Subject: Automatic wafer loader for our double-side polishers

Hello,

We build double-side polishers for 300 mm silicon wafers. Operators still load and unload them by hand, and wafers get scratched. We need an enclosed automatic wafer loader to stand in front of the polisher, twelve a year.

Dry wafers arrive by cart, 25 to a cassette at 10 mm pitch. Polished wafers must leave by cart under water, also 25 at 10 mm. Please design both containers. They need a 410 mm square base to suit our carts, whose roller tops are 742 mm above the floor. The cart's docking frame is 425 mm wide, 208 mm up. A container pushed in backwards must be refused.

The polisher has two hand-over recesses, 550 mm apart, 1,100 mm above the floor and 2,150 mm behind the loader's front. A wafer has only 1 mm of play in them. A batch of 15 should load within 7 minutes and unload within 7. Polished wafers need both faces rinsed. Only plastic or silicone may touch a wafer, and filtered air should move down past dry wafers at 0.3 m/s or more.

There is 3.9 m of floor length, doors shut, and 3.1 m of headroom. The machine must come in through an opening 1.6 m wide, in sections if need be, and weigh no more than 2,100 kg. We supply 400 V three-phase at 16 A, air at 0.55 MPa, and deionised water at 0.2 MPa, at most 7 l/min.

Operators push containers in while the machine runs, so the guarding must meet ISO 13855, and any robot ISO 10218.

We aim at a build cost of €240,000. The maker is a sheet-metal and machine-building shop. Its largest mill takes work up to 1.2 m, and there is no money for moulds or press tools.

Regards

# The design

**What the brief comes down to**

- Dry and wet wafers must not share handling gear.
- Fifteen wafers in 7 minutes is 28 s each.
- The heaviest load is the full tub. Water to the rim, 310 x 390 x 374 mm, is 45 kg; with the tub and 25 wafers, less what they displace, it comes to about 55 kg. I size for 60 kg.
- A hand may enter a port while a lift moves.

**Design decisions**

1. **Two robots, one dry and one wet.** A single robot would save money, but its dripping head would pass over dry wafers. I buy two identical sealed six-axis arms (12 kg payload, reach 1,310 mm). The unload wrist is 917 mm from its shoulder at the recess and 987 mm when 400 mm above it. The load wrist is 643 mm away at its recess and 771 mm when 300 mm above it. Possible are 600 + 579 = 1,179 mm.

2. **The load robot stands behind the enclosure.** Its axis is 1,600 mm behind the front, so a body round it could not pass a 1.6 m opening. The roofed body is 1,300 mm deep. The electrical cabinet's supply switch reaches back to 1,458 mm, so the cart guides, which stand 143 mm out in front, must come off for transport. They, the robot's column, the side guards with the fan filter unit between them (not in the model yet), and the camera boom bolt on at the site.

3. **The containers move up and down, and the arm hardly does.** A fixed cassette would need an arm with 240 mm of vertical travel for 25 slots. The wet side needs its tub raised and lowered anyway, so both ports get the same lift.
   - Stroke: on the rollers the lowest wafer is at 806 mm and the fork works at 1,218 mm. That is 412 mm, plus 8 mm to leave the rollers: 420 mm.
   - Force: a 1.27 N·m motor on a 5 mm lead gives 2π x 1.27 / 0.005 x 0.9 = 1,440 N, against a 600 N load.
   - Holding: the load turns the screw with 600 x 0.005 / 2π = 0.48 N·m. A 2 N·m brake sits on the screw itself, so it still holds the load if the belt breaks.

4. **A thin fork empties the cassette.** The robots' suction heads are far thicker than the slot pitch. Between wafers there is 10 - 0.775 = 9.2 mm. The fork is 3 mm of aluminium with PEEK pads 0.4 mm proud, which leaves 5.8 mm of clearance for going in. The wafer then has 7 - 0.775 = 6.2 mm in which to rise over the 1.5 mm shelf lip. Two 165 mm links and a 260 mm hand reach 590 mm; the cassette is 530 mm away.

5. **Aligner and cameras deal with the 1 mm play.** The fork lays each wafer on a PEEK chuck, which turns it under a line sensor to find centre and notch. Two cameras on the load head and one on the boom guide it into the recess. Both heads carry three silicone cups on a plate that floats 5 mm on springs, so they land softly.

6. **Rinse flat, store upright.** The unload robot holds the wafer in one of two baskets. Two fan nozzles wash its top, except under the three 40 mm cups that hold it. A 120° cone about 115 mm below spreads to almost 400 mm to cover its underside. A suction head cannot enter 10 mm slots, so the robot passes the wafer upright to an edge gripper with PEEK tips. Springs keep the gripper shut without air. A slide with 835 mm of travel reaches all 25 slots. The tub sinks 400 mm to let the gripper pass, then rises to meet it.

7. **Spills stay on the wet side.** The wet deck is a welded stainless pan with kerbs, or a sealed skirt, round its openings. Its 2.1 m² at 15 mm depth, less what stands in it, holds about 25 l: four minutes of full spray. A leak sensor lies in it. The wet conveyor has its own drained pan.

8. **Ports that protect hands and refuse a reversed load.** Both bases have two notched corners. Only with these ahead does a load run far enough past the end stops to clear the home sensor. A light curtain at each port's jambs stands 204 mm before the tub's grip. At 2,000 mm/s that allows 102 ms.

9. **Robots slow down near people.** Full speed is allowed only 700 mm or more behind the front, and 250 mm/s nearer. At 255 mm the torque is cut, and the arm stops about 25 mm later. Two 8 mm polycarbonate doors have guard locks above and a bolt at the sill.

10. **No machining of the big frame.** At 3.1 m it exceeds the 1.2 m mill. The unload robot's pedestal and the load robot's column (about 1.0 m tall) are separate weldments, stress relieved and then milled. The cassette arm's pad is milled loose. With the arm along the bolts' diagonal, the peak shoulder torque of 1,000 N·m puts 1,000 / 0.25 = 4 kN on one M12 foot bolt.

**Making, at twelve a year without tooling**

- *Frame:* S235 tube 60 x 60 x 3, sawn, drilled and MIG welded in a jig. The wall is 6 mm where a load hangs on M6 or M8 threads. The 6 mm hole pairs take cable ties and vent the hollows.
- *Skins, panels, cabinet:* DC01 sheet, 1.5 to 3 mm, laser cut, folded where needed and powder coated. The cut edges of outer skins and flat panels are broken 0.3 mm.
- *Wet sheet parts:* 304 for the deck and the conveyor's pan, 316 for drip tray, apron and gutter; laser cut, folded, welded and passivated. Folded corners need reliefs.
- *Aluminium plates, blocks and links:* 6061, milled or routed, with most holes from one side, then anodised.
- *Round parts:* aligner housing, shaft and chuck, UHMW-PE rollers and PEEK tips are turned. In the turned housings one bore takes both bearings, so they line up.
- *Rods, posts and bars:* sawn from stock, then drilled or tapped.
- *Cassette:* antistatic PP, routed and milled, screwed together; its back rod is PEEK.
- *Tub:* routed PP sheet, grooved to locate the walls and hot-gas welded. The slots of its receiver are turned about the wafers' axis.
- *Windows and doors:* antistatic polycarbonate, routed.
- *Rinse parts:* PP baskets laser cut and bent hot; PVC spray bar gun-drilled, its lances bent hot.
- *Interface board:* etched and soldered FR4.

**Bought**

Robots with safety controllers, servo motors and drives, flat actuators, ball screws, guides, cylinders, gripper, valves, ejectors, nozzles, fans, H14 filters, cameras, sensors, light curtains, screens and control modules.

**Assembly**

1. Weld frame, decks, pedestal and skins; coat; bolt on the side guards; fit the feet.
2. Build each conveyor with its lift on the bench, lower it in from behind, then fit the cart guides.
3. Fit tray, apron, gutter, baskets and wet slide.
4. Fit aligner and cassette arm. Bolt on the column and set both robots.
5. Fit air and water services, camera boom, operator station and cabinet.
6. Hang the doors; fit panels and windows.
7. Connect and fit the cart latches and drain hose. Fan units go in last, because roof cables are tied through their openings.
8. For transport, take off the third fan filter unit (once drawn), side guards, column, boom and cart guides.

**Check against the brief**

| Target | Verdict |
|---|---|
| Base 410, cart frame 425, rollers 742 mm | Met: 414 between guide rollers, 432 between cart guides, rollers at 742 |
| 25 wafers at 10 mm, polished ones under water | Met if the tub is filled more than 319 mm deep; the tub's rim is 55 mm above the wafers |
| Reversed container refused | Met: it stops 13 mm short and so reaches 10 mm past the home sensor's line |
| Reach to both recesses | Met: at most 987 and 771 of 1,179 mm |
| 1 mm play in the recess | To be tested |
| 15 wafers in 7 min each way | To be tested; estimate 6 min |
| Both faces rinsed, 7 l/min | Flow met: six nozzles at 1 l/min. Missed under the three cups: a spray at the edge gripper must be added for these spots, run while the baskets' nozzles are shut. Other coverage to be tested |
| Air 0.55 MPa, water 0.2 MPa | Not shown: cylinders, ejectors and nozzles must be checked at these pressures against their makers' data |
| Plastic or silicone contact only | Met: PEEK, PP, silicone |
| Air 0.3 m/s | Missed at the hand-over (see the end). Under the roof to be tested; 1,000 m³/h through 0.676 m² would give 0.41 m/s at the filter's face. The aligner's middle lies 72 mm behind the filter's edge, so a filter that reaches further back, with a fan to match, must cover it (the 16 A supply has no room for a fourth unit) |
| Length 3.9 m, headroom 3.1 m | Met: 3,463 mm over cabinet handle and side window; 2,800 mm |
| Opening 1.6 m | Met: 1,503 mm from stop button guard to supply switch, with site-fitted parts off and the keyboard shelf folded up; with the cart guides on it would be 1,601 mm |
| 2,100 kg | 1,750 kg dry by estimate, without the third fan filter unit; to be weighed |
| 16 A supply | Missed by 0.7 A on one phase if load robot (8.7), service socket (6) and fans (2) all peak together. Before release the breaker for socket and fans, which the model still has on the load robot's phase, must move to the servo drives' phase (6.5): with 0.8 A for a third roof fan that makes 6.5 + 6 + 2.8 = 15.3 A, with the drives' share still to be measured. The 24 V supply (14 x 24 / 230 = 1.5 A before losses) must then hang on a robot's phase |
| ISO 13855 at the ports | 81 ms needed, or 91 ms if the screw brake takes its rated 40; 102 allowed. Stopping time to be tested |
| ISO 10218 | Space and speed limits provided; stopping distances to be tested |
| €240,000 | Not costed; the parts list must be priced before release. Laser-cut sheet, no tooling, and one robot type and one lift design used twice serve it; the second robot works against it |

**Weak spots still open**

- Cassette and tub have the same notches, so the key does not stop them being swapped between ports. The tub's notches and the wet port's end stops must move to another place before release.
- The tub's rim passes only 21 mm under the slide's yoke, and 16 mm with the lift on its buffer; to be measured on the first machine before the slide runs.
- The unload cups touch a polished face; marks must be looked for in trials.

**Still to be drawn: air over the hand-over**

The hand-over lies behind the roofed part and relies on clean air flowing out at the back, which is no downflow. Before release a third fan filter unit must hang front to back between the side guards, over the load robot's way to the recess. Whether the polisher leaves room for it must be checked, and its air speed at the wafer tested.

design.py (build123d, millimetres) builds the pieces and their assembly, and ends with product, the parts list, where each made piece names the folder of its shop programs. Its other words: bodies: what moves as one, the first standing still; joins: how the copies of a body hold; joints: a tree, each at 0 in the pose drawn; stops: copies that meet at the end of a range; loops: pins that close a linkage; couples: gears, screws, belts and cables; springs: their two ends; order: each copy with the way it comes from, and how far; show: about six seconds of the product at work; bends: pressed aside as the other moves; carries: the load of its use; yearly: how many are made in a year; spec: the ratings, loads, sizes and flows of such a product; drives: what moves each axis; tools: tool points with their payload; harnesses: wires and cables with their ends, holds and runs, cut to length. Part 1 of 13:

FILE: design.py
"""Wafer loader (EFEM) for a double-side polisher of 300 mm wafers.

x runs along the front from the left corner, y from the front skin toward the polisher, z up from the floor.
"""
import math
from collections import defaultdict, namedtuple
from contextlib import contextmanager
from itertools import pairwise

from build123d import *


# ============================== SIZES ==============================
# ---- Threads and screws
PITCH = {3: 0.5, 4: 0.7, 5: 0.8, 6: 1, 8: 1.25, 10: 1.5, 12: 1.75, 16: 2, 20: 2.5}
CLEAR = {3: 3.4, 4: 4.5, 5: 5.5, 6: 6.6, 8: 9, 10: 11, 12: 13.5}
COARSE_M4 = 4.8  # ISO 273 coarse, for long patterns and holes across bends
CAP_HEAD = {3: 5.5, 4: 7, 5: 8.5, 6: 10, 8: 13, 10: 16, 12: 18}
COUNTERBORE = {3: 6.5, 4: 8, 5: 10, 6: 11, 8: 15}
BUTTON_HEAD = {3: 5.7, 4: 7.6, 5: 9.5, 6: 10.5}
CAP_KEY = {3: 2.5, 4: 3, 5: 4, 6: 5, 8: 6, 10: 8, 12: 10}
BUTTON_KEY = {3: 2, 4: 2.5, 5: 3, 6: 4}
CENTRE = [(0, 0)]
RJ45, MOUTH = (-7, 7, -7, 7), 2  # of a socket in a bought unit only the mouth is drawn


def grid(us, vs):
    return [(u, v) for v in vs for u in us]


def spaced(first, last, count):
    return [first + (last - first) * k / (count - 1) for k in range(count)]


def corners(wide, high, u=0, v=0):
    return grid((u - wide / 2, u + wide / 2), (v - high / 2, v + high / 2))


def polar(radius, angle, u=0, v=0):
    return u + radius * math.cos(math.radians(angle)), v + radius * math.sin(math.radians(angle))


def ring(d, count, start=0, u=0, v=0):
    return [polar(d / 2, start + 360 * k / count, u, v) for k in range(count)]


def about(wide, high, u=0, v=0):
    """A rectangle (u0, u1, v0, v1) round a point."""
    return u - wide / 2, u + wide / 2, v - high / 2, v + high / 2


def inset(rect, by):
    return rect[0] + by, rect[1] - by, rect[2] + by, rect[3] - by


def middle(rect):
    return (rect[0] + rect[1]) / 2, (rect[2] + rect[3]) / 2


def rim(rect, edge, across, up):
    """Evenly spaced points round a rectangle, edge inside it."""
    u0, u1, v0, v1 = inset(rect, edge)
    return grid(spaced(u0, u1, across), (v0, v1)) + grid((u0, u1), spaced(v0, v1, up)[1:-1])


def mirrored(points):
    return [(u, -v) for u, v in reversed(points)]


def each(points, origins):
    """A pattern repeated at several origins."""
    return [(u + a, v + b) for a, b in origins for u, v in points]


# ---- Cable ties pass through a pair of holes; in the frame's tubes these also vent the welded hollows
TIE_HOLE, TIE_SPAN, TIE_PITCH, TIE_MARGIN = 6, 18, 300, 130


def tie_holes(points, along="u"):
    return each(grid([0], (-TIE_SPAN / 2, TIE_SPAN / 2)) if along == "u" else grid((-TIE_SPAN / 2, TIE_SPAN / 2), [0]), points)


def tie_places(start, end):
    """Places at the ties' pitch, centred between two ends."""
    count = int((end - start - 2 * TIE_MARGIN) // TIE_PITCH)
    return [(start + end) / 2 + (k - count / 2) * TIE_PITCH for k in range(count + 1)]


# ---- Enclosure and frame
LENGTH, HEIGHT, SKIRT = 3100, 2800, 60
DEPTH = 1300  # the roofed part
WING_END = 2480
SKIN, PANEL, PANE = 2, 1.5, 5
EDGE_BREAK = 0.3  # on the cut edges of skins and panels
TUBE, TUBE_WALL, TUBE_R = 60, 3, 5
HEAVY_WALL, HEAVY_R = 6, 9  # of the tubes in whose walls a load hangs on M6 threads
HALF = TUBE / 2
POST_X = [SKIN + HALF, 1320, 2290, LENGTH - SKIN - HALF]
END_X, INNER_X = [POST_X[0], POST_X[3]], POST_X[1:3]
FRONT_Y, REAR_Y, WING_Y = SKIN + HALF, DEPTH - SKIN - HALF, WING_END - HALF
FRAME_BOTTOM, FRAME_TOP = 80, HEIGHT - SKIN
DECK, DECK_T = 985, 3
BASE_Z, DECK_Z, CEILING_Z, TOP_Z = FRAME_BOTTOM + HALF, DECK - DECK_T - HALF, 2552, FRAME_TOP - HALF
BEARER_Z, PORT_HEAD_Z, SILL_Z, DOOR_HEAD_Z = 618, 1385, 1598, 2015
CEILING = CEILING_Z - HALF
BAY_BACK, BAY_SIDE, BAY_TOP = 800, POST_X[1] - HALF, 1005
BAY_SPANS = [b - a - TUBE for a, b in zip(POST_X, POST_X[1:])]
GUARD_FLANGE, GUARD_FLANGE_T, GUARD_BOLTS = (-HALF, HALF, -HALF, 110), 10, grid([0], (55, 90))  # the side guards are bolted on at the site
GUARD_RAILS = ((BASE_Z, 1), (PORT_HEAD_Z, 1), (TOP_Z, -1))  # height, and the side on which the bolts lie
LONG_SPAN, CROSS_SPAN, WING_SPAN = END_X[1] - END_X[0] - TUBE, REAR_Y - FRONT_Y - TUBE, WING_Y - REAR_Y - TUBE - GUARD_FLANGE_T
LEG_LENGTH = DECK_Z - BASE_Z - TUBE
FOOT_Y, WING_FOOT_Y, FOOT_OFFSET, FOOT_PLATE_T = (190, 1130), 2330, 70, 20
FOOT_PLATE = (-FOOT_OFFSET - 20, 35, -40, 40)
LIFTING_AT, LIFTING_PLUG_T, LIFTING_PLUG_SUNK = grid(END_X, (FRONT_Y, REAR_Y)), 20, 3  # for eye bolts M16 in transport
ROBOT_X, ROBOT_Y, COLUMN_AT = 1810, 1060, (720, 1600)  # the unload robot stands on the wet deck, the load robot on a column behind the dry one
ROBOT_AT = {"load": COLUMN_AT, "unload": (ROBOT_X, ROBOT_Y)}
ROBOT_PAD, ROBOT_PAD_T, PEDESTAL_GAUGE = 310, 28, 230
PEDESTAL_END, PEDESTAL_Y = about(PEDESTAL_GAUGE + TUBE, TUBE, 0, DECK + HALF), (BAY_BACK + SKIN, REAR_Y + 12)
FOOT_PILOT_D, FOOT_PILOT_HIGH, PAD_RECESS = 284, 5, 3  # each robot's foot centres in its pad
ROBOT_Z = DECK + TUBE + ROBOT_PAD_T - PAD_RECESS
ROBOT_BOLTS = ring(250, 4, 45)
COLUMN, COLUMN_WALL, COLUMN_R, COLUMN_VENT, COLUMN_PLATE, COLUMN_FEET = 160, 6, 12, 60, about(400, 400), corners(320, 320)
COLUMN_FLANGE, COLUMN_FLANGE_T, COLUMN_SEAT_T, COLUMN_BOLTS = about(400, TUBE), 10, 20, grid((-175, -50, 50, 175), [0])  # it is bolted to the deck at the site
COLUMN_BEARER_Y = [COLUMN_AT[1] + ROBOT_PAD / 2 + y - PEDESTAL_Y[1] for y in PEDESTAL_Y]
CEILING_TRAY = ((LONG_SPAN - TUBE) / 2, CROSS_SPAN, 30)
FAN_AT = grid((LENGTH / 2 - HALF - CEILING_TRAY[0] / 2, LENGTH / 2 + HALF + CEILING_TRAY[0] / 2), [DEPTH / 2])
FFU, ROOF_OPENING = (1175, 575), (1200, 600)  # FFU on a ceiling grid
HOLD_DOWNS, HOLD_DOWN_HEAD = grid((-FFU[0] / 2 - 4.5, FFU[0] / 2 + 4.5), [0]), 30
DOME_AT, DOME_SCREWS = (1300, 295), grid((-25, 25), [0])

# ---- Ports, in the front wall's coordinates (x, z)
PORT_MID, PORT_PITCH, PORT_WIDE, PORT_SILL, PORT_TOP = 682, 570, 428, 737, 1295
PORT_X = (PORT_MID - PORT_PITCH / 2, PORT_MID + PORT_PITCH / 2)
PORT_PANEL = about(1196, 726, PORT_MID, 996)
PORT_SCREWS = rim(PORT_PANEL, 12, 5, 4)
# A safety curtain at each port's jambs watches the whole opening from 204 before the tub's grip: at 2000 mm/s (ISO 13855) the lift has 102 ms to stop.
# It takes 81: curtain 10, safety controller 15, contactors 20, brake 30, run-down 6
JAMB_X, JAMB_Z, JAMB_HALF, JAMB_LUG_T, JAMB_SOCKET = (-262, 262), 1020, 290, 2, (0, 21)
JAMB_AT, JAMB_STUDS = each(grid(JAMB_X, [JAMB_Z]), grid(PORT_X, [0])), grid([0], (-JAMB_HALF - 10, JAMB_HALF + 10))
ROLLER_Z, ROLLER_GAUGE, ROLLER_WINDOW = 707, 384, (52, 42)
BUTTON_Z, BUTTON_PITCH = 1475, 58
BUTTON_PLATE_AT = grid((PORT_MID - 489, PORT_MID + 489), [BUTTON_Z])
BUTTON_PLATE, STOP_PLATE = about(216, 108), about(104, 108)
BUTTON_PLATE_SCREWS, STOP_PLATE_SCREWS = rim(BUTTON_PLATE, 8, 2, 2), rim(STOP_PLATE, 8, 2, 2)
BUTTONS = grid((-BUTTON_PITCH, 0, BUTTON_PITCH), [0])
DOCK_Z, GUIDE_OFFSET, GUIDE_WINDOW = 208, 199, (96, 100)
GUIDE_AT = each(grid((-GUIDE_OFFSET, GUIDE_OFFSET), [DOCK_Z]), grid(PORT_X, [0]))
GUIDE_BOLTS = grid([0], (-36, 36))
CART_SENSOR_AT, CART_SENSOR_WINDOW, SENSOR_SCREWS = grid(PORT_X, [227]), (30, 40), grid([0], (-12.5, 12.5))
SENSOR_SOCKET = (9, 14, 18)
DOCK_BAR, DOCK_BAR_Y, DOCK_BAR_T = (POST_X[0] + HALF, BAY_SIDE, DOCK_Z - 50, DOCK_Z + 50), 22, 12
BEARER_Y, CONVEYOR_BOLT_X = (FRONT_Y + 8, BAY_BACK - HALF), (-255, 255)
CONVEYOR_BOLTS = grid(CONVEYOR_BOLT_X, BEARER_Y)

# ---- Lower panels, each with its pulls
PULL = (84, 38)
DRY_PANEL, DRY_PULLS = (PORT_PANEL[0], PORT_MID - 0.5, 136, 500), grid((204, 519), [369])
WET_PANEL, WET_PULLS = (PORT_MID + 0.5, PORT_PANEL[1], 136, 500), grid((826, 1178), [369])
SERVICE_PANEL, SERVICE_PULLS = (1360, 2222, 136, 915), grid((1558, 2024), [732])
END_PANEL, END_PULLS = (2316, 2960, 136, 620), grid((2520, 2756), [472])
STRIP_PANEL = (2316, 3004, 728, 916)
STRIP_SCREWS = rim(STRIP_PANEL, 12, 4, 2)
PANEL_EDGE, PANEL_LAP = 12, 22
REAR_HATCH, REAR_HATCH_AT = about(680, 260), grid((575, 1725), [785])  # to the cable trays under the decks
REAR_HATCH_SCREWS = rim(REAR_HATCH, PANEL_EDGE, 3, 2)

# ---- Windows and clear doors
PANE_LAP, PANE_EDGE = 17, 8
LARGE_PANE, MIDDLE_PANE, SMALL_PANE = (146, 1228, 1632, 2482), (1378, 2246, 2096, 2486), (2358, 2986, 2096, 2486)
SIDE_PANE, SIDE_PANE_AT = about(454, 476), grid((918, 1545), [1732])
LARGE_PANE_SCREWS, MIDDLE_PANE_SCREWS = rim(LARGE_PANE, PANE_EDGE, 5, 4), rim(MIDDLE_PANE, PANE_EDGE, 4, 2)
SMALL_PANE_SCREWS, SIDE_PANE_SCREWS = rim(SMALL_PANE, PANE_EDGE, 3, 2), rim(SIDE_PANE, PANE_EDGE, 3, 2)
DOOR_MID, DOOR_Z, DOOR_REACH, DOOR_HIGH, DOOR_GAP, DOOR_SWING = 1799, 1470, 425, 938, 2, 165
DOOR_LEAF = (DOOR_GAP, DOOR_REACH - DOOR_GAP, -DOOR_HIGH / 2, DOOR_HIGH / 2)  # from the hinge line
DOOR_OPENING = about(810, 902, DOOR_MID, DOOR_Z)
DOOR_T = 8
HINGE_AT, HINGE_TOP, HINGE_RISE = grid([0], (-364, 0, 364)), DOOR_T + 3, DOOR_T + 5
HINGE_FIXED, HINGE_MOVING = grid([-15], (-24, 0, 24)), grid([15], (-24, 0, 24))
KEEPER, KEEPER_AT, KEEPER_SCREWS = about(106, 76), (DOOR_LEAF[1] - 53, DOOR_LEAF[3] - 38), grid([0], (-22, 6))
KNOB_AT = (DOOR_LEAF[1] - 22, -200)
LOCK_BRACKET, LOCK_BRACKET_Y, LOCK_BRACKET_T = (DOOR_MID - 110, DOOR_MID + 110, 1865, DOOR_HEAD_Z - HALF), 45, 6
LOCK_AT = grid((DOOR_MID - DOOR_REACH + KEEPER_AT[0], DOOR_MID + DOOR_REACH - KEEPER_AT[0]), [DOOR_Z + KEEPER_AT[1]])
LOCK_SCREWS, LOCK_SOCKET = grid((-32, 32), [-8]), (0, 5)
# Behind the sill a bolt rises through the left leaf's clear hasp, and the arm of the right leaf's hasp lies behind the left leaf: each free edge is held at both ends
HASP_AT, HASP_WIDE, HASP_LAP, TENON_WIDE, TENON_RELIEF, MORTISE = (DOOR_LEAF[1] - 50, -442), 36, 25, 16, 4, (20, DOOR_T + 0.1)
SILL_LOCK_AT, SILL_LOCK, SILL_LOCK_HIGH, SILL_LOCK_LUG_T = (DOOR_MID - DOOR_REACH + HASP_AT[0], 26, DECK - DECK_T), (-110, 20, -15, 15), 32, 3
SILL_LOCK_STUDS, SILL_LOCK_LEAD, SILL_BOLT_D, SILL_BOLT_STROKE = grid((-126, 36), [0]), (SILL_LOCK[0], 0, 26), 10, 16

# ---- Operator station
STATION_PANEL = (2372, 2950, 995, 1945)
STATION_SCREWS = rim(STATION_PANEL, PANEL_EDGE, 3, 5)
STATION_BOX, STATION_BOX_BACK, STATION_BOX_LIP, STATION_BOX_WAY = (2330, 3030, 1275, DOOR_HEAD_Z - HALF), 195, 24, (2730, 100)
STATION_BOX_ROOF, STATION_BOX_SCREWS = (*STATION_BOX[:2], FRONT_Y + HALF, STATION_BOX_BACK), rim(STATION_BOX, 14, 2, 3)

# ---- End walls, in (y, z)
CABINET_WIDE, CABINET_BOTTOM, CABINET_TOP = 1340, 380, 1980
CABINET_BOLT_Z = (480, 1180, 1880)
CABINET_BOLTS = grid((FRONT_Y, REAR_Y), CABINET_BOLT_Z)
CABLE_WAY, ROOF_CABLE_WAY = (870, 1210, 665, 735), (1135, 1236, 2620, 2720)
DUCT_Y, DUCT_WIDE, DUCT_DEEP, DUCT_HIGH, DUCT_LIP = 1196, 240, 135, 814, 55
DUCT_SCREW_V, DUCT_SCREW_EDGE = spaced(-366, 366, 4), 42
DUCT_LANES, DUCT_TIE_Z = (1175, 1212), (2150, 2450)
TOWER_AT, TOWER_SCREWS, TOWER_LEAD, TIER = (200, 2420), grid([0], (25, 200)), 50, 40
CONDUIT_CORNER, CONDUIT_END, CONDUIT_FOOT, CONDUIT_BEND = (214, 2368), 1140, 2060, 80
CONDUIT_D, CONDUIT_WALL, CONDUIT_STAND, CONDUIT_CLIPS = 32, 1.5, 28, grid((420, 1080), [CONDUIT_CORNER[1]])
INLETS, DRAIN_OUTLET = grid((216, 282), [175]), (380, 180)
PAN_OUTLET, SUPPLY_TIES = (680, 175), grid((1150, 850, 550), [320])

# ---- What stands on the decks and bay walls
ARM_AT, ARM_BOLTS = (PORT_X[0], 1010), corners(104, 30)
ARM_FOOT_D, ARM_FOOT_T, ARM_FOOT_GRIP, ARM_FOOT_BOLTS = 160, 12, 5, ring(136, 4, 45)
ARM_PAD, ARM_PAD_T = (-92, 92, BAY_BACK + TUBE - ARM_AT[1], REAR_Y - HALF - ARM_AT[1]), 20
ARM_PAD_SEAT = ARM_PAD_T + DECK_T - ARM_FOOT_T
ARM_PAD_CLAMPS = grid((-70, 70), (-110, 110))  # holes by which the pad is screwed down for milling
MAPPER_AT, MAPPER_Z, MAPPER_BRACKET, MAPPER_SCREWS = (PORT_X[0], 715), 1068, (100, 96, 44), grid((-12, 12), [995])
ALIGNER_AT, ALIGNER_BOLTS = (ARM_AT[0] + 390, ARM_AT[1]), ring(104, 3, 60)
EDGE_POST_AT, EDGE_POST_BOLTS = (ALIGNER_AT[0], ALIGNER_AT[1] + 195), grid((-12, 12), [0])
TRAY_AT, TRAY_SIZE, TRAY_T = (2140, 480), (1400, 550, 35), 1.5
TRAY_DRAIN, LEAK_SENSOR_AT = (-630, -55), (1395, 425)
TRAY_FALL, TRAY_RISE, RUNNER_LONG, RUNNER_T, RUNNER_Y = 0.6, 20, 1320, 3, (-200, 130)  # degrees toward the drain, which lies that far above the deck
APRON_AT, APRON, APRON_FALL = (2440, 735, DECK + 82), (680, 560, 20), 2  # by the middle of its lip
APRON_RIB_X, APRON_RIB_Y, KERB_WALL, KERB_HIGH = (-250, 250), (40, 540), 5, 15
DECK_RIM = 25  # the wet deck is a pan: up to the tops of its kerbs it holds 25 l, four minutes of the whole spray
# Tray, baskets, apron and gutter stand over studs, which set them within 1 each; nuts hold them down. Each stud stands on a plate
# that is seal-welded to the wet floor, which is so neither pierced nor burnt
WELD_STUD_LONG, STUD_HOLE, STUD_SLOT, STUD_PLATE, STUD_PLATE_T = 16, 8, 4, about(50, 50), 2
DECK_LUG, DECK_LUG_REACH, TRAY_LUG_X, APRON_LUG_Y = (-15, 15, 0, 125), 110, (1600, 2150), (900, 1200)
GUTTER_AT, GUTTER, GUTTER_FALL = (1145, TRAY_AT[1], 1214), (380, 325, 20), 2  # by the middle of its upper lip, which overhangs the tub's floor
GUTTER_LEG_X, GUTTER_LEG, GUTTER_LEG_STUD = 1375, (40, 234, 50), 24  # the leg's foot, height and width
SPIGOT_D, SPIGOT_WALL, SPIGOT_LONG, DRAIN_BORE, DRAIN_BEND, DRAIN_SWERVE = 26.9, 2, 50 + TRAY_RISE, 25, 100, 57  # pipe DN 20
UNION_TAIL_D, UNION_TAIL, HOSE_CLIP_AT = 26.5, (26, 60), 42  # from the left wall's face
SPIGOT_AT, SPIGOT_CLIP_Z = each([TRAY_DRAIN], [TRAY_AT])[0], DECK - 32
DRAIN_CLIP_AT = (SPIGOT_AT[0], 535)
SHIELD, SHIELD_SCREWS = (640, 990, 984, 1162), grid(spaced(670, 925, 4), [995])
REFLECTOR_AT = grid((168, 348), [797])
SERVICE_Y, SERVICE_PLATE, SERVICE_TONGUE = 260, (*INNER_X, 330, 900), 80
SLIDE_POST_X, SLIDE_BACK, SLIDE_Z, SLIDE_BOLT_V = (1390, 1600), 775, 1645, (-57, -15)
SLIDE_POST_TOP = SLIDE_Z + 40
# The frame's tubes: (length, the wall that has the tie holes)
TUBES = {"Post": (FRAME_TOP - FRAME_BOTTOM, "+y"), "Cabinet post": (FRAME_TOP - FRAME_BOTTOM, "+x"), "Slide post": (SLIDE_POST_TOP - DECK, "+y"),
         "Port bay rail": (BAY_SPANS[0], "+x"), "Door bay rail": (BAY_SPANS[1], "+x"), "Station bay rail": (BAY_SPANS[2], "+x"),
         "Conveyor bearer": (BAY_SPANS[0], "+x"), "Long rail": (LONG_SPAN, "-y"), "Header rail": (LONG_SPAN, "+y"), "Cross rail": (CROSS_SPAN, "+y"),
         "Port head rail": (BAY_SPANS[0], "+x"), "Side guard rail": (WING_SPAN, "-y"), "Deck strut": (LEG_LENGTH, None),
         "Pedestal bearer": (PEDESTAL_Y[1] - PEDESTAL_Y[0], None),
         "Rear post": (FRAME_TOP - FRAME_BOTTOM, None), "Rear cabinet post": (FRAME_TOP - FRAME_BOTTOM, "+x")}
BOOM_X, BOOM_BOLTS = 1490, grid((-54, 54), [0])

# ---- Cable ways in the frame
MAIN_TRAYS = [(*span, BAY_BACK, 1220) for span in pairwise(spaced(END_X[0] + HALF, POST_X[2] + HALF, 3))]
MAIN_TRAY, MAIN_TRAY_Z, TRAY_SIDE = MAIN_TRAYS[0], BEARER_Z + HALF, 40  # its floor is level with the bearers
AIR_LANE, PORT_LANE, MOTOR_LANE, REED_LANE, WET_LANE, EARTH_LANE, ROBOT_LANES = 860, 900, 1025, 1054, 1080, 1190, (1135, 970)
MAIN_LANES, MAIN_TIE_X = (AIR_LANE, MOTOR_LANE, WET_LANE, *ROBOT_LANES), spaced(-420, 420, 4)
BRANCH_TRAY, BRANCH_TRAY_Z = (POST_X[1] + HALF, 1470, SERVICE_Y, BAY_BACK + SKIN), MAIN_TRAY_Z + TRAY_SIDE
BRANCH_LANES, BRANCH_TIE_Y = (1378, 1412, 1446), (480, 740)
FRAME_EARTH_AT, CLINCH_HOLE = (200, EARTH_LANE), 6.4  # each earth screw in thin sheet has a clinch nut M5
SERVICE_LANE, SERVICE_TIE_X = 860, (1560, 1860, 2160, 2420, 2680)
SERVICE_WAY, LEAK_WAY, STATION_WAY = (BRANCH_LANES[0] + 7, SERVICE_LANE), (LEAK_SENSOR_AT[0], 500), (2780, 165)
TOWER_WAY, LIGHT_WAY, CAMERA_WAY, CONDUIT_WAY = (100, TOWER_AT[0]), (1400, 1193), (1700, 1190), (2980, 1185)
STATION_TIE_PLATE, STATION_LANES, STATION_TIE_Z = (2705, 2850, 1220, 1560), (2730, STATION_WAY[0], 2825), (1320, 1545)
ARM_LIFT_WAY, ARM_TIE, ARM_WAY = grid((250, 500, 620), [1160])
SLIDE_WAYS, ROBOT_WAY, DECK_WAY_D = grid(SLIDE_POST_X, [910]), about(170, 130, 1445, ROBOT_Y), 60
COLUMN_WAY, COLUMN_WAY_D = (155, ROBOT_LANES[0]), 90  # to the load robot
ALIGNER_WAY, SPRAY_WAY, HOSE_WAY_D = (875, ALIGNER_AT[1]), (1400, 120), 16
KERBED_WAYS = (*SLIDE_WAYS, SPIGOT_AT, SPRAY_WAY, LEAK_WAY)
MAPPER_TIES = grid((310, 150), [880])
LIFT_WAY = about(200, 50, middle(MAIN_TRAY)[0], MOTOR_LANE)
GROMMETS = {"Small": (12, 7), "Large": (32, 25), "Keyboard": (20, 3.5)}  # the hole in the sheet, the bore

# ---- Conveyors; x counts from the middle of the port
CONVEYOR_PLATE, CONVEYOR_T = (-275, 275, 6, 794), 12
CONVEYOR_UNDER = BEARER_Z + HALF
CONVEYOR_TOP = CONVEYOR_UNDER + CONVEYOR_T
ROLLER_D, ROLLER_WIDE, ROLLER_PIN, ROLLER_PIN_LONG, ROLLER_Y = 70, 36, 10, 25, spaced(30, 630, 7)
GUIDE_ROLLER_D, GUIDE_ROLLER_HIGH, GUIDE_PIN, GUIDE_PIN_LONG, GUIDE_ROLLER_Y = 30, 15, 6, 10, spaced(180, 600, 8)
ROLLER_PLAY, ROLLER_HUB = 0.25, 2
RAIL_T, RAIL_Y, RAIL_SCREW_Y = 20, (8, 778), (180, 580)
RAIL_X = ROLLER_GAUGE / 2 + ROLLER_WIDE / 2 + ROLLER_HUB + RAIL_T / 2
RAIL_TOP = ROLLER_Z + ROLLER_D / 2 + 1
LEAD_IN_Y, LEAD_IN_T, LEAD_IN_SCREWS = 85, 14, grid([0], (-15, 45))
PALLET, LIFT_Y = 410, 480
KEY_NOTCH = (25, 14)  # only with its two notched corners ahead does a load pass the end stops far enough to clear the home sensor
END_STOP, END_STOP_GRIP, END_STOP_SCREWS, END_STOP_R = (68, 50, 85), 70, grid([0], (-13, 13)), 8
STOP_CAP_R, STOP_CAP_REACH, STOP_CAP_T, STOP_CAP_ROUND, STOP_CAP_GRIP, STOP_CAP_SCREWS = (25, 16), 52, 30, 12, 8, grid((-14, 14), [0])
STOP_CAP_U = 6
END_STOP_Y = LIFT_Y + PALLET / 2 - KEY_NOTCH[1] + END_STOP[1] / 2 + 1
BED, BED_Z, BED_FOOT, BED_SCREWS = (-171, 171, 22, 754), 726, 24, grid((-156, 156), (110, 700))
BED_SLOT, BED_SLOTS = about(120, 12), grid((-80, 80), [*spaced(40, 310, 7), *spaced(645, 735, 3)])
STOPPER_Y, STOPPER_SCREWS, STOPPER_STROKE = LIFT_Y - PALLET / 2 - 8, [(-12.75, -12.75), (12.75, 12.75)], 30  # the load stays within the platform's chamfer
STOPPER_PORTS, LATCH_PORTS = [(-10, 28), (0, 48)], grid([2.5], (-4, 4))
CURTAIN_RODS, CURTAIN_ROD_D, CURTAIN_ROD_LONG = grid((-254, 254), [182]), 16, 700
CURTAIN_ROD_AT, CURTAIN_STAY_T, CURTAIN_STAY_EDGE = each(CURTAIN_RODS, grid(PORT_X, [0])), 4, 20
CURTAIN_STAY = (CURTAIN_ROD_AT[0][0] - CURTAIN_STAY_EDGE, CURTAIN_ROD_AT[-1][0] + CURTAIN_STAY_EDGE, FRONT_Y - CURTAIN_STAY_EDGE, CURTAIN_RODS[0][1] + CURTAIN_STAY_EDGE)
CURTAIN_STAY_SCREWS = grid((PORT_MID - 380, PORT_MID + 380), [FRONT_Y])
CURTAIN_Z, CURTAIN_HALF, CURTAIN_SCREW_V, CURTAIN_SOCKET = 1107, 220, (-190, 190), (0, 16)
SENSOR_ROD_AT, SENSOR_ROD_D, SENSOR_ROD_LONG, SENSOR_CLAMP_Z, SENSOR_REACH = (254, 455), 12, 548, 1108, 42
SENSOR_CLAMP, SENSOR_CLAMP_HUB, SENSOR_CLAMP_T = (-6, 6, -40, 66), 24, 14
SENSOR_HOOD, SENSOR_HOOD_RAKE = (48, 36, 44), 14  # across, high, long
CURTAIN_WAYS, SENSOR_WAY, STOPPER_WAY = each([(0, 22)], CURTAIN_RODS), (SENSOR_ROD_AT[0], SENSOR_ROD_AT[1] + 20), (0, STOPPER_Y - 65)
SENSOR_TIE, LEAD_WAY_D, STOPPER_WAY_D = (SENSOR_ROD_AT[0] - 14, 330), 20, 44
JAMB_WAYS, CONVEYOR_FLOAT = grid((-248, 248), [135]), 6  # the conveyor is set in its slots under fork or gripper
HOME_Y, HOME_Z, BEAM_Z, SENSOR_LENS = LIFT_Y - PALLET / 2 - 3, RAIL_TOP + 9, 800, 9  # the home sensor looks just past the load's tail
BEAM_POSTS, BEAM_POST_LONG = grid([-266], (HOME_Y + SENSOR_REACH, 108)), 140
# A welded stainless pan lies on the wet conveyor's base, with a kerb round lift and stopper; its drain and the bed's screws are bedded in sealant
PAN, PAN_HIGH, PAN_T, PAN_KERB_WALL, PAN_KERB_HIGH = (RAIL_T / 2 - RAIL_X + 0.5, RAIL_X - RAIL_T / 2 - 0.5, *RAIL_Y), 11, 1.5, 10, 10
PAN_WAY = ((28, STOPPER_WAY[1] - 28), (130, LIFT_Y - 125), (130, LIFT_Y + 125))  # the right half of the tee that is open for them
PAN_DRAIN, PAN_DRAIN_M, LIFT_LEAK_AT = (-190, PAN_OUTLET[0]), 16, (68, -132)

# ---- Cassette lifts; drawn at the top of their stroke
LIFT_STROKE, LIFT_LEAD = 420, 5
PLATFORM, PLATFORM_T, PLATFORM_R, NEST, NEST_PLAY = 260, 12, 12, 4, 0.4  # its chamfered top centres in a nest under pallet and tub
PLATFORM_UNDER = BED_Z + LIFT_STROKE
PLATFORM_TOP = PLATFORM_UNDER + PLATFORM_T
LIFT_TUBE_D, LIFT_TUBE_BORE, LIFT_TUBE_LONG, PLATFORM_SCREWS = 50, 26, 490, ring(38, 3, 90)
NUT_SCREWS, NUT_FLANGE_T, NUT_SEAT_D, NUT_SEAT_DEEP = ring(38, 4, 45), 10, 28.1, 34
GUIDE_RODS, ROD_D, BUSH_D, BUSH_LONG, BUSH_FLANGE_T, BUSH_SCREWS = grid((-100, 100), [0]), 20, 32, 80, 8, ring(43, 2, 90)
BUSH_UNDER = CONVEYOR_TOP + BUSH_FLANGE_T - BUSH_LONG
LIFT_BUFFER_T, LIFT_PLATE, LIFT_PLATE_T, TIE_RODS = 6, (-130, 130, -160, 130), 12, [(-110, -110), (110, -110), (0, 110)]
STOP_PIN, STOP_PIN_BORE, STOP_WASHER_T = 8, 8.3, 4
LIFT_FLOOR = BUSH_UNDER - LIFT_STROKE - LIFT_BUFFER_T - STOP_WASHER_T
TIE_ROD_FLATS, TIE_ROD_LONG, STUD_LONG, STUD_RELIEF = 16, CONVEYOR_UNDER - LIFT_FLOOR, CONVEYOR_T + 1, (6, 2)
HOUSING_D, HOUSING_HIGH, HOUSING_GRIP, HOUSING_SCREWS = 70, 22, 11, ring(58, 3, 90)
BRAKE_HIGH, BRAKE_HUB_D, BRAKE_HUB_BORE, BRAKE_SCREWS, SCREW_END_D = 28, 26, 15.98, ring(58, 3, 30), 10
KEY_LONG, KEYS, BRAKE_KEY_Z, PULLEY_KEY_Z = 16, {10: (3, 1.8), 14: (5, 3), 16: (5, 3)}, 36, -27  # DIN 6885, by shaft: the key's side, its depth in the shaft
MOTOR_SUNK, MOTOR_POCKET = 7, about(64, 70)  # the motor's shaft reaches past the middle of the belt
LIFT_MOTOR_AT, PULLEY_D, PULLEY_DROP = (0, -115), 46.6, LIFT_PLATE_T + 1
BELT_TAKE_UP, NUT_PLATE, NUT_PLATE_T, NUT_PLATE_BORE, NUT_PLATE_GAP = 6, about(64, 64), 5, 36, 14
SERVO_60, SERVO_40, SERVO_LONG = ring(70, 4, 45), ring(46, 2, 45), {"Lift motor": 150, "Slide motor": 100, "Aligner motor": 112}
BEARING_BORE, BEARING_D, BEARING_T, BEARING_LIP, INNER_SHOULDER = 12, 28, 8, 24, 17
BEARING_SEAT, JOURNAL = BEARING_D - 0.01, BEARING_BORE + 0.01  # bearing 6001: M7 and m5
LOCK_NUT_T, SHAFT_FLAT, SERVO_60_SEAT, SERVO_40_SEAT, BUFFER_SCREW_WAY = 8, 0.5, 50.1, 30.1, 15

# ---- Cart guides; u points away from the middle of the port, w out from the dock bar
FIN_U, FIN_T, FIN_LONG, FIN_HIGH, FIN_ROOT, FIN_SCREW_V = 28, 8, 129, 96, 35, (-20, 20)
GUIDE_BLOCK, GUIDE_BLOCK_T = (-42, FIN_U, -46, 46), 36
WEAR_PAD_T, WEAR_PAD_SCREWS = 11, grid((-32, 32), [72])
BUFFER_HIGH = 15
BUMPER_AT, LATCH_AT, LATCH_SCREWS, LATCH_STROKE, LATCH_WAY = (-14, 18), (-14, -20), grid((-15, 15), [0]), 12, 18

# ---- Wafers, cassette and tub
WAFER_D, WAFER_T, SLOTS, SLOT_PITCH = 300, 0.775, 25, 10
WAITING, POLISHED = range(13, 15), 1  # the slots of a batch of 15 that are still full, and the wafers in the tub
LOAD_Z = PLATFORM_TOP - NEST
PALLET_T, FIRST_SHELF, SHELF_GAP, SHELF_TIP, SHELF_ROOT = 20, 44, 7, 128, 151
FIRST_WAFER_Z = LOAD_Z + PALLET_T + FIRST_SHELF
COMB, COMB_HIGH = (SHELF_TIP, 170, -88, 88), 365
SHELF_LIP, SHELF_POCKET, SHELF_CORNER, LIP_RELIEF_D = 1.5, (-79, 79, 0, SHELF_GAP), 3, 3  # each wafer lies between lips, over which the fork lifts it
SHELVES = grid([0], [FIRST_SHELF + k * SLOT_PITCH for k in range(SLOTS)])
LIP_RELIEFS = each(grid((SHELF_POCKET[0] + 1, SHELF_POCKET[1] - 1), [0.5]), SHELVES)
COMB_SCREWS, COMB_TOP_SCREWS = (grid([160], places) for places in ((-55, 55), [0]))
BACK_RODS, BACK_ROD_D = [(0, -159)], 16
CASSETTE_SCREWS, CASSETTE_LID_SCREWS = (points + [(-u, v) for u, v in points] + BACK_RODS for points in (COMB_SCREWS, COMB_TOP_SCREWS))
CASSETTE_LID, CASSETTE_LID_T = (-170, 170, -175, COMB[3]), 10
TUB_FLOOR_T, TUB_WALL, TUB_HIGH, TUB_WIDE = 20, 10, 377, 330  # the rim stands 55 above the wafers
TUB_GRIP, TUB_GRIP_SLOT, TUB_GRIP_T, TUB_GRIP_Z, TUB_COCK_AT = (-80, 80, -55, 0), (-60, 60, -40, -10), 15, 200, (100, 14)
TUB_GROOVE, TUB_REBATE = TUB_WALL + 0.2, 3  # the walls are housed in the floor and in each other before they are welded
TUB_END_WIDE = TUB_WIDE - 2 * (TUB_WALL - TUB_REBATE)
TUB_GROOVES = [about(TUB_GROOVE, PALLET + 20, side * (TUB_WIDE - TUB_WALL) / 2) for side in (-1, 1)]
TUB_GROOVES += [about(TUB_WIDE, 2 * TUB_WALL, 0, side * PALLET / 2) for side in (-1, 1)]
TUB_SIDE_REBATES = [about(2 * TUB_WALL, TUB_HIGH + 20, side * PALLET / 2) for side in (-1, 1)]
RECEIVER, RECEIVER_HIGH, RECEIVER_SLOT, RECEIVER_FLOOR, RECEIVER_GRIP = about(270, 240), 90, 1.6, 22, 12  # it is filled from the right, so the fingers dip on the empty side
RECEIVER_CORNER, RECEIVER_SEAT = 10, inset(RECEIVER, -0.1)
RECEIVER_DRAIN, RECEIVER_DRAIN_HIGH = about(300, 30), RECEIVER_FLOOR + 2  # a tunnel under the slots lets slurry out of each
RECEIVER_R, RECEIVER_MOUTH, RECEIVER_FLARE = WAFER_D / 2 + 1, 6, 4
TUB_WAFER_Z = LOAD_Z + TUB_FLOOR_T - TUB_REBATE + RECEIVER_FLOOR + WAFER_D / 2
RECEIVER_SLOT_X = spaced(-(SLOTS - 1) * SLOT_PITCH / 2, (SLOTS - 1) * SLOT_PITCH / 2, SLOTS)

# ---- Six-axis robots, bought. In each link x points ahead and y along the axes of shoulder, elbow and wrist bend
BASE_D, BASE_HIGH, BASE_FOOT_D, BASE_FOOT_T, SEAT_PLAY = 210, 180, 290, 20, 0.1
SOCKET_FACE, SOCKET_HIGH, SOCKET_HALF, VACUUM_PORT_V = 112, 52, 68, -42  # on the base
ROBOT_SOCKETS = ((40, 0, 28), (23, 44, 22))  # for motors and signals: diameter, place, height
JOINT_GAP, JOURNAL_LONG = 1, 12  # each link runs in the one before; bearings, gears, motors and the loom aren't drawn
JOURNALS = {"waist": 150, "shoulder": 120, "elbow": 100, "wrist roll": 90, "wrist bend": 60, "flange": 44}
SHOULDER_X, SHOULDER_Z, TURRET_R, TURRET_T, TURRET_MOTOR = 130, 150, 90, 40, 115
LINK_HALF, LINK_ROUND, COVER_PROUD, COVER_SCREW_D = 74, 22, 3, 8
UPPER_ARM, UPPER_ARM_R, UPPER_ARM_WAIST, UPPER_ARM_T = 600, (90, 82), 118, 72
ELBOW_R, ELBOW_RISE, ELBOW_BACK, ELBOW_REACH, ELBOW_TOP, ELBOW_LAMP_X = 72, 100, 72, 140, 172, 10
FOREARM, FOREARM_D, FORK_HALF, FORK_SLOT, FORK_ROOT = 570, 136, 68, 40, 82
FOREARM_SECTIONS = ((-400, 137, 137, 66), (-340, 142, 148, 55), (-240, 144, 152, 46), (-150, 140, 132, 38), (-70, 130, 114, 28))  # x, wide, high, corner
CHEEK_R, CHEEK_LONG, CHEEK_COVER_T = 60, 48, 8
WRIST_R, WRIST_NOSE_D, WRIST_REACH, FLANGE_D, FLANGE_T = 52, 70, 100, 63, 11
TOOL_SCREWS, TOOL_RECESS, TOOL_DOWEL, DOWEL = ring(40, 4, 45), (25, 6), [(20, 0)], (6, 16)  # ISO 9409-1-40-4-M6
# On the forearm the robot offers its user lines: a socket, the end of the arm's air line, and the inlet and a gauge tap of the one through the wrist
USER_BOX, USER_SOCKET = (-370, -310, -52, -8), (-310, -30, 90)
LINE_OUTLET, WRIST_INLET, WRIST_TAP = (-150, 42, 72), (-58, 54, 66), (-82, -FORK_HALF - CHEEK_COVER_T, 14)
CHEEK_SCREWS = grid((-48, -12), [-38])  # in the cheek
# waist from +x, upper arm from upright, forearm below level, flange below level, paddle from straight ahead
ROBOT_POSES = {"load": (-48, -13, 0, 90, 132), "unload": (-67, -2, 24, 112, 0)}
WAIST_RANGE, SHOULDER_RANGE, ELBOW_RANGE, BEND_RANGE = (-170, 170), (-70, 135), (-150, 65), (-120, 120)  # the elbow counts from square
# Each controller's safety module (two channels, PL d, ISO 10218-1 safety-rated space limiting) watches arm, head and wafer, whatever the program says.
# Outside FAST_SPACE it allows SLOW_SPEED only; on a breach, or outside SAFE_SPACE, it takes the torque off and the brakes close. From 3 m/s a stop takes 450
# (80 ms, then 500 N m against 25 kg m2), from SLOW_SPEED 25, so it ends 230 or more behind doors, windows and ports and 70 inside the end walls
SAFE_SPACE, FAST_SPACE, SLOW_SPEED = (100, LENGTH - 100, 255, WING_END + 400), (520, LENGTH - 520, 700, WING_END + 400), 250  # in plan; mm/s

# ---- Suction heads; z points away from the tool flange
STEM_LONG, STEM_D, STEM_GRIP, STEM_BORE, STEM_SPIGOT, STEM_TURN = 80, 64, 10, 16, (24.98, 4), 45
STEM_TAPS, STEM_SCREWS, HEAD_TAP, DOWEL_SEAT = ring(52, 4), ring(52, 4, STEM_TURN), 16, 5.98
KNUCKLE, KNUCKLE_BLOCK, KNUCKLE_HIGH, KNUCKLE_GRIP, KNUCKLE_WINDOW = about(70, 70), 78, 62, 35, (18, 20)  # the window's diameter and height
HEAD_COLUMN_D, HEAD_COLUMN_LONG, HEAD_COLUMN_SCREWS, HEAD_WINDOW_D, HEAD_WINDOWS = 40, 220, ring(28, 4, 45), 14, (40, 190)
HEAD_TILT, PADDLE_REACH, PADDLE_T, PADDLE_R = {"load": 0, "unload": 22}, {"load": 200, "unload": 160}, 8, (35, 62)
CUP_PINS, CUP_PIN_LONG, CUP_FLOAT = ring(96, 3), 20, 5
CUP_PLATE_D, CUP_PLATE_T, CUPS, CUP_HIGH = 190, 8, ring(160, 3, 60), 14
CUP_WINDOWS, CUP_WINDOW_D, CUP_PIN_BORE, PADDLE_WAY = ring(150, 3), 30, 6.1, 16
PIN_BUSH_D, PIN_BUSH_FLANGE = 8, 1
SPIDER_T, SPIDER_WIDE, SPIDER_HUB, SPIDER_HIGH, SPIDER_GROOVE = 3, 18, 24, CUP_PIN_LONG - PADDLE_T - CUP_FLOAT, (6, 1.5)
CUP_SPRING = {"wire": 0.6, "outer": 8, "active_coils": 5, "free_length": 15, "fitted_length": CUP_PIN_LONG - PADDLE_T - PIN_BUSH_FLANGE}
CAMERA_BAR_X, CAMERA_BAR_T, CAMERA_BAR_GRIP, CAMERA_BAR_R = 80, 10, 4.5, (36, 30)
HEAD_CAMERAS, CAMERA_SCREWS, CAMERA_SOCKET = grid([CAMERA_BAR_X], (-90, 90)), grid((-17, 17), [0]), 30
HEAD_CAMERA, HEAD_CAMERA_LONG, LENS_HOOD = 76, 160, (38, 42)
HEAD_LONG = {"load": STEM_LONG + CAMERA_BAR_T + HEAD_COLUMN_LONG, "unload": STEM_LONG + KNUCKLE_HIGH}
# The load head's vacuum sensor hangs beside the wrist, inside the circle that the cameras sweep; in the forearm's x and z
GAUGE_CASE = [(-138, -64), (-138, -118), (-85, -150), (8, -150), (8, -64)]
GAUGE_CASE_T, GAUGE_CASE_SCREWS, GAUGE_BRACKET, GAUGE_BRACKET_T, GAUGE_SOCKET_X = 40, grid((-48, -12), [-90]), (-58, -2, -102, -29), 2, -122

# ---- Cassette arm. An actuator seats with the back of its flange on z = 0; its output face is at z = high, its motor's back at z = -long.
Actuator = namedtuple("Actuator", "flange flange_t circle count m body deep high out out_circle out_m motor long hollow")
FLAT = Actuator(71, 5, 63, 4, 3, 54, 24, 16, 44, 32, 4, 54, 24, 18)
TIE_TONGUE = 5
ARM_STROKE, ARM_CYLINDER, ARM_PLATE_TOP = 10, (120, 54, 54), 76
ARM_PORTS = grid([-30], (14, 40))
POT, POT_HIGH, POT_SCREWS, POT_TIE, POT_CHANNEL, POT_CHANNEL_HALF = (-50, 50, -38, 54), 36, corners(84, 30), (0, 45), 8, 13
LINK, LINK_R, LINK_T, LINK_GRIP, LINK_SKIN, ARM_FOLD = 165, 38, 32, 8, 5, 100
LINK_HOLLOWS = (((LINK_R - 4, LINK - LINK_R, -28, 28), 8), ((-FLAT.hollow / 2, LINK, -6, 6), 5.5))  # outline, corner radius
HAND, HAND_T, HAND_REACH, FORK_SCREWS = (-28, 82, -30, 30), 6, 260, grid((-19, 70), (-21, 21))
FORK_T, FORK_COVER_T, FORK_WIDE, FORK_TIP, FORK_GAP, FORK_THROAT = 2.5, 0.5, 150, 350, 90, 200
FORK_PADS, FORK_RESTS, PAD_D, PAD_SUNK, PAD_PROUD = grid([335], (-60, 60)), grid([150], (-38, 38)), 18, 1, 0.4
FORK_CROSS_X, FORK_GROOVE, PAD_BORE, PAD_RIM = 125, (4, 0.8), 2, 1.5
TRANSFER_Z = DECK + ARM_PLATE_TOP + POT_HIGH + 3 * FLAT.high + 2 * LINK_T + HAND_T + FORK_COVER_T + FORK_T + PAD_PROUD

# ---- Aligner; z counts from the deck
ALIGNER_D, ALIGNER_FOOT_D, ALIGNER_FOOT_T, ALIGNER_HIGH = 80, 120, 10, 190
ALIGNER_MOTOR_Z, ALIGNER_SET_Z, ALIGNER_BEARING_Z, ALIGNER_VACUUM_Z = 70, (90, 110), 125, 157
ALIGNER_ROOM, ALIGNER_LIP_T, ALIGNER_SHAFT_FOOT, ALIGNER_SHAFT_BORE = 66, 5, 103, 6
ALIGNER_STUB_D, ALIGNER_COLLAR_Z, ALIGNER_COUPLING_D, ALIGNER_COUPLING_Z = 8, 119, 22, (84, 116)
SEAL_LAND, CHUCK_SEAT = BEARING_BORE - 0.02, 11  # only the lower bearing's seat is tight; the seals pass the chuck's flat without touching it
LANTERN_LONG, LANTERN_PLAY, LANTERN_BORE = ALIGNER_HIGH - ALIGNER_BEARING_Z - 2 * BEARING_T, 0.04, 12.2
LANTERN_PORT_Z, SEAL_CORD, SEAL_GROOVE, SEAL_OFFSETS = ALIGNER_VACUUM_Z - ALIGNER_BEARING_Z - BEARING_T, 2, (15.4, 2.65), (-10, 10)
OUTER_SEAL, OUTER_SEAL_ROOT, OUTER_SEAL_OFFSETS = 24, 24.8, (-6, 6)
CHUCK_D, CHUCK_TOP, CHUCK_SET_Z, ALIGNER_SHAFT_TOP = 60, TRANSFER_Z - ARM_STROKE / 2 - DECK, 202, 214  # holds the wafer by its middle, between the fork's tines
CHUCK_HUB, CHUCK_NOSE, CHUCK_CONE, CHUCK_EDGE, CHUCK_BORE, CHUCK_RECESS = 28, 4, 14, 6, 6, (52, 0.4)
BEARING_CAP_D, BEARING_CAP_T, BEARING_CAP_SCREWS = 58, 2, ring(44, 2, 90)
EDGE_POST, EDGE_POST_HIGH = about(40, 20), 194
ALIGNER_ROTOR, ALIGNER_RATIO = (18, 40.1, 85), 30

# ---- Wet slide; u along x, v up from the beam's middle, w forward from its back
SLIDE_PARK, SLIDE_STROKE, SLIDE_LEAD = 1680, 835, 20  # it ends short of the unload robot's way into the baskets
TUB_CLEAR = 400  # the tub sinks by this much to let the gripper pass
SET_DOWN = 5  # a wafer seats with the lift that far under its top buffer, so it can be taught both ways; the rim is then 21 under the yoke

BEAM, BEAM_T, BEAM_GRIP = (760, 1765, -65, 65), 20, 12
CARRIAGE, CARRIAGE_FRONT, CARRIAGE_CLEAR = (-40, 40, -62, 55), 80, 5
# The cover is shut below and in front; a blade rises through the slot at the back of its roof and carries a yoke round it
SLIDE_COVER_T, SLIDE_COVER_FRONT, SLIDE_COVER_SLOT, SLIDE_COVER_SCREWS = 1.5, 87, 42, grid(spaced(800, 1720, 4), [BEAM_T / 2])
BLADE, BLADE_W, YOKE_SCREW_U = 14, 32, (-14, 14)
YOKE_INSIDE, YOKE_T, YOKE_FRONT, YOKE_HEEL, YOKE_TIE = CARRIAGE[3] + BLADE, 12, 102, BLADE_W - BLADE / 2, (-30, 65)
TROUGH, TROUGH_Z, TROUGH_SIDE, TROUGH_TIE, LOOP_D = (1360, 1930, 690, SLIDE_BACK), SLIDE_Z - 197, 30, (1430, SLIDE_BACK - YOKE_TIE[1]), 11
TROUGH_SCREWS, MOTOR_CABLE_TIES = grid(SLIDE_POST_X, [TROUGH_Z + 18]), grid((1780, 1900), [750])
SLIDE_ENDS = (SLIDE_PARK - SLIDE_STROKE + CARRIAGE[0] - BUFFER_HIGH, SLIDE_PARK + CARRIAGE[1] + BUFFER_HIGH)
GUIDE_V, GUIDE_HIGH, BLOCK_SCREWS = -40, 30, corners(36, 32)
GUIDE_RAIL_PITCH = 60  # of a size 20 rail; every third hole is screwed, the others are capped flush
GUIDE_RAIL_SCREWS = grid([SLIDE_ENDS[1] - 10 - 3 * k * GUIDE_RAIL_PITCH for k in range(6)], [GUIDE_V])
SCREW_AXIS, SLIDE_BUFFER_AT = (25, 51), (-35, 64)  # (v, w)
END_BLOCK, END_BLOCK_T, END_BLOCK_SCREW_V = (-64, 64, BEAM_T, 84), 25, (-45, 38)
END_BLOCK_U = (SLIDE_ENDS[0] - END_BLOCK_T, SLIDE_ENDS[1])
END_BLOCK_SCREWS = grid([u + END_BLOCK_T / 2 for u in END_BLOCK_U], END_BLOCK_SCREW_V)
MOTOR_SPACER_LONG, MOTOR_SPACER_WALL, COUPLING_Z, COUPLING_SET_Z = 62, 6, 10, (10, 31)
RAIL_LEDGE, RAIL_LEDGE_HIGH = (SLIDE_ENDS[0] + 2, SLIDE_ENDS[1] - 2, GUIDE_V - 16, GUIDE_V - 10), 3
DIP_STROKE, DIP_CYLINDER, DIP_PLATE_TOP, DIP_V = 40, (64, 33, 73), 126, -80
DIP_PORTS, GRIPPER_PORTS, GRIPPER_TIE = grid([0], (20, 50)), grid((-8, 8), [-18]), (0, -70)
DIP_SCREWS, DIP_PLATE_SCREWS = grid((-11.5, 11.5), [48]), [(-11.5, -9), (11.5, -9), (0, 9.5)]
GRIPPER_ARM_T, GRIPPER_SCREWS, GRIPPER_POST = 10, grid([0], (-28, 28)), about(15, 70)
FINGER_STROKE, FINGER_OVERTRAVEL = 12, 2  # the tips meet a wafer that far before the jaws are shut, so the springs always press on it
JAW_GUIDE, JAW_PLAY = (-15, 15, 4, 94), 0.02
GRIPPER_REACH = SLIDE_BACK - YOKE_FRONT - DIP_CYLINDER[1] / 2 - LIFT_Y
GRIP_DROP = 251  # from the gripper's back to the wafer's middle: its jaws stay just over the water, and 40 N put 8.5 N m on each
GRIPPER_POST_HIGH = SLIDE_Z + DIP_V + DIP_PLATE_TOP - DIP_STROKE - GRIP_DROP - (TUB_WAFER_Z - SET_DOWN)
FINGER_T, FINGER_SCREWS, TIP_ROOT, TIP_WIDE, TIP_D, TIP_FLAT, TIP_SHANK, TIP_HEAD = 3, grid((34, 64), [-56]), 5, 6, 14, 0.8, 4.98, (6.4, 0.6)
FINGER_DOWELS, FINGER_DOWEL_D, FINGER_DOWEL_HOLE = grid((14, 84), [-56]), 4, 4.03  # the jaw's own centring pins set the finger and carry its moment, 110 N each
FINGER_DOWEL_SLOT = about(6, 4.1, *FINGER_DOWELS[0])  # the inner pin only sets the angle: the lower tip lies within 0.3
TIP_ANGLE = 12  # above and below the wafer's middle; opened, the lower tips pass its widest place with 4.6 to spare
FINGER_TIPS = [polar(WAFER_D / 2 + TIP_ROOT, a, -FINGER_OVERTRAVEL, -GRIP_DROP) for a in (-TIP_ANGLE, TIP_ANGLE)]

# ---- Rinse station
BASKET_AT, BASKET, BASKET_T = grid((1895, 2345), [420]), (420, 340, 175), 5
PERFORATION, PERFORATION_PITCH, PERFORATION_V = 9, 30, spaced(33, 153, 5)
SPRAY_BAR, SPRAY_BAR_T, SPRAY_BORE, SPRAY_BORE_V = (-225, 475, -12, 33), 25, 8.5, 19  # from the top row of the first basket's holes
SPRAY_BAR_SCREWS, NOZZLE_X = grid((-120, 420), [0]), (-130, 70, 320, 380)
NOZZLE_OUTLET_Z, NOZZLE_DIP = 24, 22  # each fan meets the wafer's top at the cup plate's edge, and runs on under the plate
# A lance reaches from the bar to the middle of each basket; its cone of 120 degrees is 390 across where it meets the wafer's underside, 160 over the bottom
LANCE_D, LANCE_WALL, LANCE_BEND, LANCE_SOCKET, LANCE_THREAD, LANCE_WINDOW = 12, 2, 36, 14, 10, (-14, 14, 18, 72)
CONE_NOZZLE_SIDE, CONE_NOZZLE_OFFSET, LANCE_X = 18, 10, [x - BASKET_AT[0][0] for x, _ in BASKET_AT]
LANCE_DROP, LANCE_REACH = PERFORATION_V[-1] + SPRAY_BAR[2] + LANCE_SOCKET - PERFORATION_V[0], (BASKET[1] + SPRAY_BAR_T) / 2 - CONE_NOZZLE_OFFSET
BASKET_STUDS, BASKET_RESTS = grid([40], (-110, 110)), grid((-170, 170), [0])  # in a hole and a slot; on its four plates water runs off under it
BASKET_FRAME, BASKET_WINDOWS = (-200, 200, 12, 140), [(-172, 14, 52, 120), (46, 172, 52, 120)]
BAFFLE_AT, BAFFLE, BAFFLE_T, BAFFLE_FOOT, BAFFLE_STUDS = (2250, 120), (300, 52, 205), 2, 44, grid((-200, -80), [-26])  # by its corner: long, deep, high
SCREEN_T, SCREEN_FOOT, SCREEN_SCREW_V = 4, 5, 22
LONG_SCREEN, END_SCREEN = ((8 - side / 2, side / 2 - 8, SCREEN_FOOT, top) for side, top in zip(TRAY_SIZE, (250, 195)))
